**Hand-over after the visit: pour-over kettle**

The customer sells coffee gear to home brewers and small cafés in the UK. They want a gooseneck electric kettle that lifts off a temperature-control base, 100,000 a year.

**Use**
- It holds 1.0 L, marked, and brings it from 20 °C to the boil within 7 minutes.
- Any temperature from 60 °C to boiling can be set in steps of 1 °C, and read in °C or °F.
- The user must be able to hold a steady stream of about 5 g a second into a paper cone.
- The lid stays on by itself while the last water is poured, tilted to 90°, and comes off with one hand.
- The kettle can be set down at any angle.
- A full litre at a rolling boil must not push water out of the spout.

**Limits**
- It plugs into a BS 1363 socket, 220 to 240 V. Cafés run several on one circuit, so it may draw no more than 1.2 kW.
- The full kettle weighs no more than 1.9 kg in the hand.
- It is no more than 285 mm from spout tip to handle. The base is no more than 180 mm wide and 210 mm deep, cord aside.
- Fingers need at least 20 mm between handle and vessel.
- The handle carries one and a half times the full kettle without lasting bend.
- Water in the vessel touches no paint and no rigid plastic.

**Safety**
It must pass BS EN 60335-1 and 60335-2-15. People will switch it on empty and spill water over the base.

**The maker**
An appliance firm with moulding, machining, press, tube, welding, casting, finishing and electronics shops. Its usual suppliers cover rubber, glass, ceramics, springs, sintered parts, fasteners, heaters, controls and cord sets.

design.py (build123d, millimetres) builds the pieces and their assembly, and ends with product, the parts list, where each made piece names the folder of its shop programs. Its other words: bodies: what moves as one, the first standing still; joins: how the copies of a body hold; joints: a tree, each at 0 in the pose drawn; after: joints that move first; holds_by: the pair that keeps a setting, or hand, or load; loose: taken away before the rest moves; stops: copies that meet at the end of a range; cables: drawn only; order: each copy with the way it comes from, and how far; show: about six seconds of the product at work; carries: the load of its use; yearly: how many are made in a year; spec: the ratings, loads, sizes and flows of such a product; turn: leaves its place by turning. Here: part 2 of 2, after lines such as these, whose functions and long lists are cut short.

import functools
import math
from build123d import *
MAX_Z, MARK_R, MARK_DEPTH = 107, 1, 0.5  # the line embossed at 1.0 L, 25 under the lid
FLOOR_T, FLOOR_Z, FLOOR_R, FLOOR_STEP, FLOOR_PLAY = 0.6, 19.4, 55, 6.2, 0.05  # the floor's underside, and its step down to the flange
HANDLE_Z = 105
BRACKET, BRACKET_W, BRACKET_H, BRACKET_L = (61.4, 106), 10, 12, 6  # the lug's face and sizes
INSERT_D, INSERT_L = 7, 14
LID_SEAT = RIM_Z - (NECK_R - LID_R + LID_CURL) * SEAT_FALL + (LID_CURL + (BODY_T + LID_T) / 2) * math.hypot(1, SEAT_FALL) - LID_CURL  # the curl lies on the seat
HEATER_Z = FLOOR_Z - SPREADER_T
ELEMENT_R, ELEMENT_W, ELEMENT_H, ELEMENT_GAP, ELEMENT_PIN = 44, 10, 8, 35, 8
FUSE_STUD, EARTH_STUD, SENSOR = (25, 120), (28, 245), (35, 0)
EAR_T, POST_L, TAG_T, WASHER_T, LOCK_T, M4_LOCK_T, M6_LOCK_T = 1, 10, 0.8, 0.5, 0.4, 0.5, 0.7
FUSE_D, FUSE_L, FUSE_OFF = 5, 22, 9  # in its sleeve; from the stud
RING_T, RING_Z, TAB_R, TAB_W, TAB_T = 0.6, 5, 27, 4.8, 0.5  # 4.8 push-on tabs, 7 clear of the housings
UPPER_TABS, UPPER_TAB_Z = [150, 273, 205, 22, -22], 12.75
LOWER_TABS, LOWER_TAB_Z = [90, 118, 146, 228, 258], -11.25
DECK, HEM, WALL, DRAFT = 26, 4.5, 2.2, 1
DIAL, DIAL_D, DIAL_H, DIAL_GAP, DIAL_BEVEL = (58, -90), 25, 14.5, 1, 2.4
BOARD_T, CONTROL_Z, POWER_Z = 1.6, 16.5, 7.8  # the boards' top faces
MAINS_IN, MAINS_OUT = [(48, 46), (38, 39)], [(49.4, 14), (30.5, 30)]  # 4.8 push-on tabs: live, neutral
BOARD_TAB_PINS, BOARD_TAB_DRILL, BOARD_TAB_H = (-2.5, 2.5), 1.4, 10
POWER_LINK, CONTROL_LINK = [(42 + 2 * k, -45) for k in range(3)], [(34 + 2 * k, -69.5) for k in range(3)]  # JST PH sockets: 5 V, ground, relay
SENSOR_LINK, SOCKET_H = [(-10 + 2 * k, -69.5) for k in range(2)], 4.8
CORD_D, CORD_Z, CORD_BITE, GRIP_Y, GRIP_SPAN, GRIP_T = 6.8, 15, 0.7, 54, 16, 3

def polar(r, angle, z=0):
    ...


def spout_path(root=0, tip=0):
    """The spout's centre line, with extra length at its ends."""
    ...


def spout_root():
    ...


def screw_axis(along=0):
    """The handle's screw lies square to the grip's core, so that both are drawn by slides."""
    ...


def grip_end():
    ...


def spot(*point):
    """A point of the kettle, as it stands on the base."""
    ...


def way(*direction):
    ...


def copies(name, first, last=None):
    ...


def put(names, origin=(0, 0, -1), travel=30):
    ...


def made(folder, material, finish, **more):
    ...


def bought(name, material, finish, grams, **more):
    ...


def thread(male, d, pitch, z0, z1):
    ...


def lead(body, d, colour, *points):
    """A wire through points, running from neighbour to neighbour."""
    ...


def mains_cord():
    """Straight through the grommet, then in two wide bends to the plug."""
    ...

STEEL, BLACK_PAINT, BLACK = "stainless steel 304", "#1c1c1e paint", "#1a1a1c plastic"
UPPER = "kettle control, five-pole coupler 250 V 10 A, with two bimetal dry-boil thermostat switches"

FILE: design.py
LOWER = "kettle base connector, five-pole 250 V 10 A, with leaf contacts"
ENCODER = "rotary encoder 11 mm, 20 detents, 20 pulses, shaft 15"
LED_DISPLAY = "LED display, three digits 0.36 inch, blue-white, common cathode"
CORD_SET = "mains plug BS 1363 type G, 13 A fuse, 0.75 m cord H05VV-F 3 x 0.75 mm2"
UPPER_TAB = [polar(TAB_R, a, UPPER_TAB_Z) for a in UPPER_TABS]

LOWER_TAB = [polar(TAB_R, a, DECK + LOWER_TAB_Z) for a in LOWER_TABS]
BOARD_TAB = [(*p, POWER_Z + BOARD_TAB_H - 1) for p in MAINS_IN + MAINS_OUT]
POWER_SOCKET_Z, CONTROL_SOCKET_Z = POWER_Z + SOCKET_H / 2, CONTROL_Z - BOARD_T - SOCKET_H / 2
PIN_END = [Vector(ELEMENT_R, -s * ELEMENT_PIN, HEATER_Z - ELEMENT_H / 2 - 0.5).rotate(Axis.Z, s * ELEMENT_GAP) for s in (1, -1)]
FUSE_END = [Vector(FUSE_STUD[0] + FUSE_OFF, s * FUSE_L / 2, HEATER_Z - FUSE_D / 2).rotate(Axis.Z, FUSE_STUD[1]) for s in (1, -1)]
CORD_END = (0, GRIP_Y - 8, CORD_Z)
LID = ["Lid top-1", "Lid cup-1", "Lid seal-1", "Lid knob-1", "Knob insert-1", "Toothed washer-1", "Knob screw-1"]
VESSEL = ["Body-1", "Floor-1", "Spout-1", "Lid pin-1", "Spreader-1", "Element-1", *copies("Stud", 1, 5), "Sensor-1", "Sensor seal-1", "Sensor washer-1", "Sensor nut-1", "Thermal fuse-1",
          "Fuse clip-1", "Earth tag-1", *copies("Washer", 1, 5), *copies("Lock washer", 1, 2), *copies("Nut", 1, 2), "Upper coupler-1", "Upper contacts-1", *copies("Post", 1, 3), "Bottom cover-1",
          *copies("Cover screw", 1, 3), "Handle bracket-1", "Collar-1", "Handle-1", "Toothed washer-2", "Handle screw-1", "Screw plug-1", "End plug-1"]
ABOVE, OUTWARD, BEHIND = (0, 0, 1), way(1, 0, 0), way(screw_axis().z_dir)

product = {
    "name": "Gooseneck kettle with temperature-control base",
    "yearly": 100000,
    "pieces": {
        "Body": made("body", STEEL, BLACK_PAINT, inside="stainless steel"),
        "Floor": made("floor", STEEL, "stainless steel"),
        "Spout": made("spout", STEEL, BLACK_PAINT, inside="#1c1c1e stainless steel"),
        "Lid pin": made("lid_pin", STEEL, "stainless steel"),
        "Spreader": made("spreader", "aluminium 3003-H14", "aluminium"),
        "Fuse clip": made("fuse_clip", "spring steel", "zinc steel", flexible=True),
        "Bottom cover": made("bottom_cover", "PA6-GF30 V0", BLACK),
        "Handle bracket": made("handle_bracket", STEEL, "stainless steel", threads=[thread(False, 4, 0.7, 0, -BRACKET_L - 2)]),
        "Collar": made("collar", STEEL, "polished stainless steel"),
        "Handle": made("handle", "bakelite", BLACK),
        "Screw plug": made("screw_plug", "silicone", "black rubber"),
        "End plug": made("end_plug", "silicone", "black rubber"),
        "Lid top": made("lid_top", STEEL, BLACK_PAINT, set=True),
        "Lid cup": made("lid_cup", STEEL, "stainless steel"),
        "Lid seal": made("lid_seal", "silicone", "grey rubber"),
        "Lid knob": made("lid_knob", "bakelite", BLACK),
        "Top shell": made("top_shell", "ABS V0", BLACK),
        "Bottom plate": made("bottom_plate", "ABS V0", BLACK),
        "Window": made("window", "PC V0", "smoked clear"),
        "Dial": made("dial", "ABS", "#2c2c30 plastic"),
        "Cord grip": made("cord_grip", "PA6-GF30 V0", "white plastic"),
        "Touch spring": made("touch_spring", "spring steel", "tin"),
        "Control board": made("control_board", "FR4", "green"),
        "Power board": made("power_board", "FR4", "green"),
        "Element": bought("tubular heating element 230 V 1000 W, aluminium sheath, horseshoe 88", "aluminium 3003-H14", "aluminium", 45),
        "Upper coupler": bought(UPPER, "PA6-GF30 V0", BLACK, 32),
        "Upper contacts": bought(UPPER, "brass C260", "brass", 10),
        "Lower coupler": bought(LOWER, "PA6-GF30 V0", BLACK, 18),
        "Lower contacts": bought(LOWER, "phosphor bronze", "copper", 1.7),
        "Coupler seal": {"bought": "ORING 32x2", "material": "silicone"},
        "Sensor": bought("NTC thermistor probe 100 k, stainless, M6, hexagon 13", STEEL, "stainless steel", 5, threads=[thread(True, 6, 1, 0, -8)]),
        "Sensor seal": {"bought": "ORING 7x1.5", "material": "silicone"},
        "Sensor washer": bought("toothed lock washer DIN 6798 A, M6, stainless", STEEL, "stainless steel", 0.36),
        "Sensor nut": {"bought": "ISO4032 M6", "material": STEEL},
        "Thermal fuse": bought("thermal fuse 192 C 10 A 250 V, in a glass-fibre sleeve", "glass fibre", "white plastic", 1.5),
        "Earth tag": bought("bare crimp ring terminal DIN 46234, M3, 0.5-1 mm2", "copper", "tin", 0.6),
        "Lock washer": bought("toothed lock washer DIN 6798 A, M3, stainless", STEEL, "stainless steel", 0.06),
        "Stud": bought("weld stud M3 x 8, ISO 13918 PT, stainless A2", STEEL, "stainless steel", 0.45, threads=[thread(True, 3, 0.5, 2, 8)]),
        "Post": bought("hexagon standoff M3 x 10, female-female, 5.5 across flats, brass", "brass", "brass", 1.76,
                       threads=[thread(False, 3, 0.5, 0, POST_L / 2), thread(False, 3, 0.5, POST_L, POST_L / 2)]),
        "Washer": {"bought": "ISO7089 M3", "material": STEEL},
        "Nut": {"bought": "ISO4032 M3", "material": STEEL},
        "Cover screw": {"bought": "ISO7045 M3x6", "material": STEEL},
        "Handle screw": {"bought": "ISO7045 M4x35", "material": STEEL},
        "Knob insert": bought("knurled brass insert M4 x 14, blind, for moulding in", "brass", "brass", 3, threads=[thread(False, 4, 0.7, 0, INSERT_L - 3)]),
        "Toothed washer": bought("toothed lock washer DIN 6798 A, M4, stainless", STEEL, "stainless steel", 0.14),
        "Knob screw": {"bought": "ISO7045 M4x8", "material": STEEL},
        "Base screw": {"bought": "TAPPING 3x8"},
        "Long screw": {"bought": "TAPPING 3x10"},
        "Foot": {"bought": "FOOT 12x2"},
        "Display": bought(LED_DISPLAY, "epoxy", "black plastic", 2.5),
        "LED digits": bought(LED_DISPLAY, "epoxy", "#b4b8ff plastic", 0.1),
        "Encoder": bought(ENCODER, "PBT-GF30", "grey plastic", 4),
        "Encoder shaft": bought(ENCODER, "aluminium", "aluminium", 1),
        "Grommet": bought("rubber grommet for a 12 mm hole, 12 x 8, 2 mm panel", "rubber", "black rubber", 0.95),
        "Mains plug": bought(CORD_SET, "pvc", "black plastic", 75),
        "Plug pins": bought(CORD_SET, "brass", "brass", 14),
    },
    "bodies": {"base": ["Top shell-1"], "dial": ["Dial-1", "Encoder shaft-1"], "kettle": VESSEL, "lid": LID},
    "joins": [
        *[[s, "Floor-1", "weld"] for s in copies("Stud", 1, 5)],  # capacitor discharge
        ["Spreader-1", "Floor-1", "braze"], ["Element-1", "Spreader-1", "braze"],  # aluminium-silicon filler and flux
        ["Floor-1", "Body-1", "weld"], ["Spout-1", "Body-1", "weld"], ["Handle bracket-1", "Body-1", "weld"], ["Lid pin-1", "Body-1", "weld"],  # laser
        ["Collar-1", "Handle-1", "glue"], ["Screw plug-1", "Handle-1", "press"], ["End plug-1", "Handle-1", "press"],
        ["Thermal fuse-1", "Fuse clip-1", "clamp"],  # the clip springs the fuse against the spreader
        ["Lid top-1", "Lid cup-1", "crimp"], ["Lid knob-1", "Knob insert-1", "overmould"],
        ["Window-1", "Top shell-1", "glue"], ["Dial-1", "Encoder shaft-1", "press"],
        *[[p, "Control board-1", "solder"] for p in ["Display-1", "Encoder-1", *copies("Touch spring", 1, 2)]],
        *[[f, "Bottom plate-1", "glue"] for f in copies("Foot", 1, 4)],  # self-adhesive
    ],
    "joints": [
        {"name": "dial", "type": "hinge", "on": "base", "moves": "dial", "at": [*DIAL, DECK], "axis": [0, 0, -1], "holds_by": ["Encoder-1", "Encoder shaft-1"]},
        # Seated, the kettle also swivels through 360 degrees on the coupler; lifted, it is free in the hand. Only lift and pour are listed
        {"name": "kettle", "type": "turn-slide", "on": "base", "moves": "kettle", "at": spot(0, 0, HANDLE_Z), "axis": [0, 0, 1], "about": way(0, -1, 0),
         "range": {"slide": [0, 70], "turn": [0, 120]}, "loose": True, "after": {"kettle.slide": 70}},
        {"name": "lid", "type": "slide", "on": "kettle", "moves": "lid", "at": spot(0, 0, LID_SEAT), "axis": [0, 0, 1], "range": [0, 40], "loose": True, "holds_by": ["Lid seal-1", "Body-1"]},
    ],

    "stops": [{"joint": "kettle.slide", "at": 0, "between": ["Bottom cover-1", "Top shell-1"]}, {"joint": "lid", "at": 0, "between": ["Lid top-1", "Body-1"]}],

    "cables": [
        mains_cord(),
        lead("base", 2.3, "brown", CORD_END, (7, 43, 15), (24, 42, 15), (37, 45, 16.5), BOARD_TAB[0]),
        lead("base", 2.3, "blue", CORD_END, (7, 40.5, 13), (24, 39, 14), BOARD_TAB[1]),
        lead("base", 2.3, "green", CORD_END, (-6, 42, 14), (-24, 46, 12), (-38, 38, 12), (-37, 25, 14), LOWER_TAB[2]),  # the longest core, so the last to pull free
        lead("base", 2.3, "brown", BOARD_TAB[2], (44, 13, 17), (30, 13.5, 15), (22, 22, 11.5), (17, 33, 12), (5, 37, 15), (0, 33, 15), LOWER_TAB[0]),
        lead("base", 2.3, "blue", BOARD_TAB[3], (23, 31, 15), (14, 37, 17), (2, 40, 19), (-12, 38, 18), (-16, 31, 15), LOWER_TAB[1]),
        *[lead("base", 1.2, c, (*a, POWER_SOCKET_Z), (a[0], a[1] - 9, 11), (b[0], b[1] + 9, 12.5), (*b, CONTROL_SOCKET_Z)) for a, b, c in zip(POWER_LINK, CONTROL_LINK, ("red", "black", "yellow"))],
        *[lead("base", 1.2, "white", t, (1.4 * t.X, 1.4 * t.Y, 14), (p[0], p[1] + 12, 12.5), (*p, CONTROL_SOCKET_Z)) for t, p in zip(LOWER_TAB[3:], SENSOR_LINK)],
        # Live and neutral each pass a dry-boil switch inside the upper coupler.
        lead("kettle", 2.3, "red", UPPER_TAB[0], polar(33, 152, 12), polar(35, 146, 14), FUSE_END[0]),
        lead("kettle", 2.3, "red", FUSE_END[1], polar(35, 93, 13), polar(36, 70, 8), polar(38, 35, 6.5), polar(44, 17, 7), polar(46, 17, 12), PIN_END[0]),
        lead("kettle", 2.3, "blue", UPPER_TAB[1], polar(34, 276, 11), polar(36, 295, 8), polar(38, -35, 6.5), polar(44, -17, 7), polar(46, -17, 12), PIN_END[1]),
        *[lead("kettle", 1.2, "white", t, (31, 1.1 * t.Y, 11), (SENSOR[0], t.Y / 4, 8), (SENSOR[0], t.Y / 10, FLOOR_Z + FLOOR_T - 8)) for t in UPPER_TAB[3:]],
        lead("kettle", 2.3, "green", UPPER_TAB[2], polar(34, 206, 12), polar(34, 215, 14.5), Vector(EARTH_STUD[0], -11, HEATER_Z - WASHER_T - 1.7).rotate(Axis.Z, EARTH_STUD[1])),
    ],
    "order": [
        put("Top shell-1"), put("Window-1", ABOVE),
        put("Coupler seal-1"), put(["Lower coupler-1", "Lower contacts-1"]), put(copies("Base screw", 10, 12)),
        {"group": "control", "steps": [put("Control board-1"), put(["Display-1", "LED digits-1"], ABOVE), put(["Encoder-1", "Encoder shaft-1"], ABOVE), put(copies("Touch spring", 1, 2), ABOVE)]},
        put("@control", travel=45), put(copies("Base screw", 1, 5)),
        put("Grommet-1"), put("Cord grip-1"), put(copies("Long screw", 1, 2)), put(["Mains plug-1", "Plug pins-1"], ABOVE),  # grommet and plug come on the cord
        put("Power board-1"), put(copies("Base screw", 6, 9)),  # its four mains leads and its link are pushed on first, in the hand
        put("Bottom plate-1"), put(copies("Long screw", 3, 6)), put(copies("Foot", 1, 4)), put("Dial-1", ABOVE),
        {"group": "heater", "steps": [put("Floor-1"), put(copies("Stud", 1, 5)), put("Spreader-1"), put("Element-1")]},
        {"group": "handle", "steps": [put("Handle-1"), put("Collar-1", way(-1, 0, 0))]},
        {"group": "kettle", "steps": [
            put("Body-1"), put("@heater", travel=45), put("Spout-1", way(spout_root().z_dir)), put("Handle bracket-1", OUTWARD), put("Lid pin-1", ABOVE),
            *[{"put": [p], "path": [[0, 0, 15], way(-SENSOR[0], 0, 0), [0, 0, 110]]} for p in ("Sensor seal-1", "Sensor-1")], put("Sensor washer-1"), put("Sensor nut-1"),
            put("Thermal fuse-1"), put("Fuse clip-1"), put(copies("Washer", 1, 2)), put("Earth tag-1"), put(copies("Lock washer", 1, 2)), put(copies("Nut", 1, 2)),
            put(["Upper coupler-1", "Upper contacts-1"]), put(copies("Washer", 3, 5)), put(copies("Post", 1, 3)), put("Bottom cover-1"), put(copies("Cover screw", 1, 3)),
            put("@handle", OUTWARD), put("Toothed washer-2", BEHIND), put("Handle screw-1", BEHIND, 60),
            put("Screw plug-1", BEHIND), put("End plug-1", way(-grip_end().z_dir))]},
        put("@kettle", ABOVE),
        {"group": "knob", "steps": [put("Knob insert-1"), put("Lid knob-1", ABOVE)]},
        {"group": "lid", "steps": [put("Lid cup-1"), put("Lid top-1", ABOVE), put("@knob", ABOVE), put("Toothed washer-1"), put("Knob screw-1"), put("Lid seal-1")]},
        put("@lid", ABOVE),
    ],
    "show": [{"move": {"lid": 35}, "seconds": 0.7}, {"move": {"lid": 0}, "seconds": 0.7}, {"light": True, "seconds": 0.4}, {"move": {"dial": 360}, "seconds": 1.5},
             {"move": {"kettle.slide": 70}, "seconds": 1}, {"move": {"kettle.turn": 60}, "seconds": 0.8}, {"move": {"kettle.turn": 0}, "seconds": 0.6}, {"move": {"kettle.slide": 0}, "seconds": 0.6}],
    "carries": [{"on": ["Floor-1"], "newtons": 10}],
    "spec": {"volts": 230, "watts": 1000, "grams": 1190, "hot": {"Element-1": 160},
             "flows": [{"of": "water", "bar": 0, "in": spot(0, 0, MAX_Z), "out": spot(spout_path() @ 0.93), "bore": 7}]},  # the tube's bore is 9, and its bends flatten it a little
}
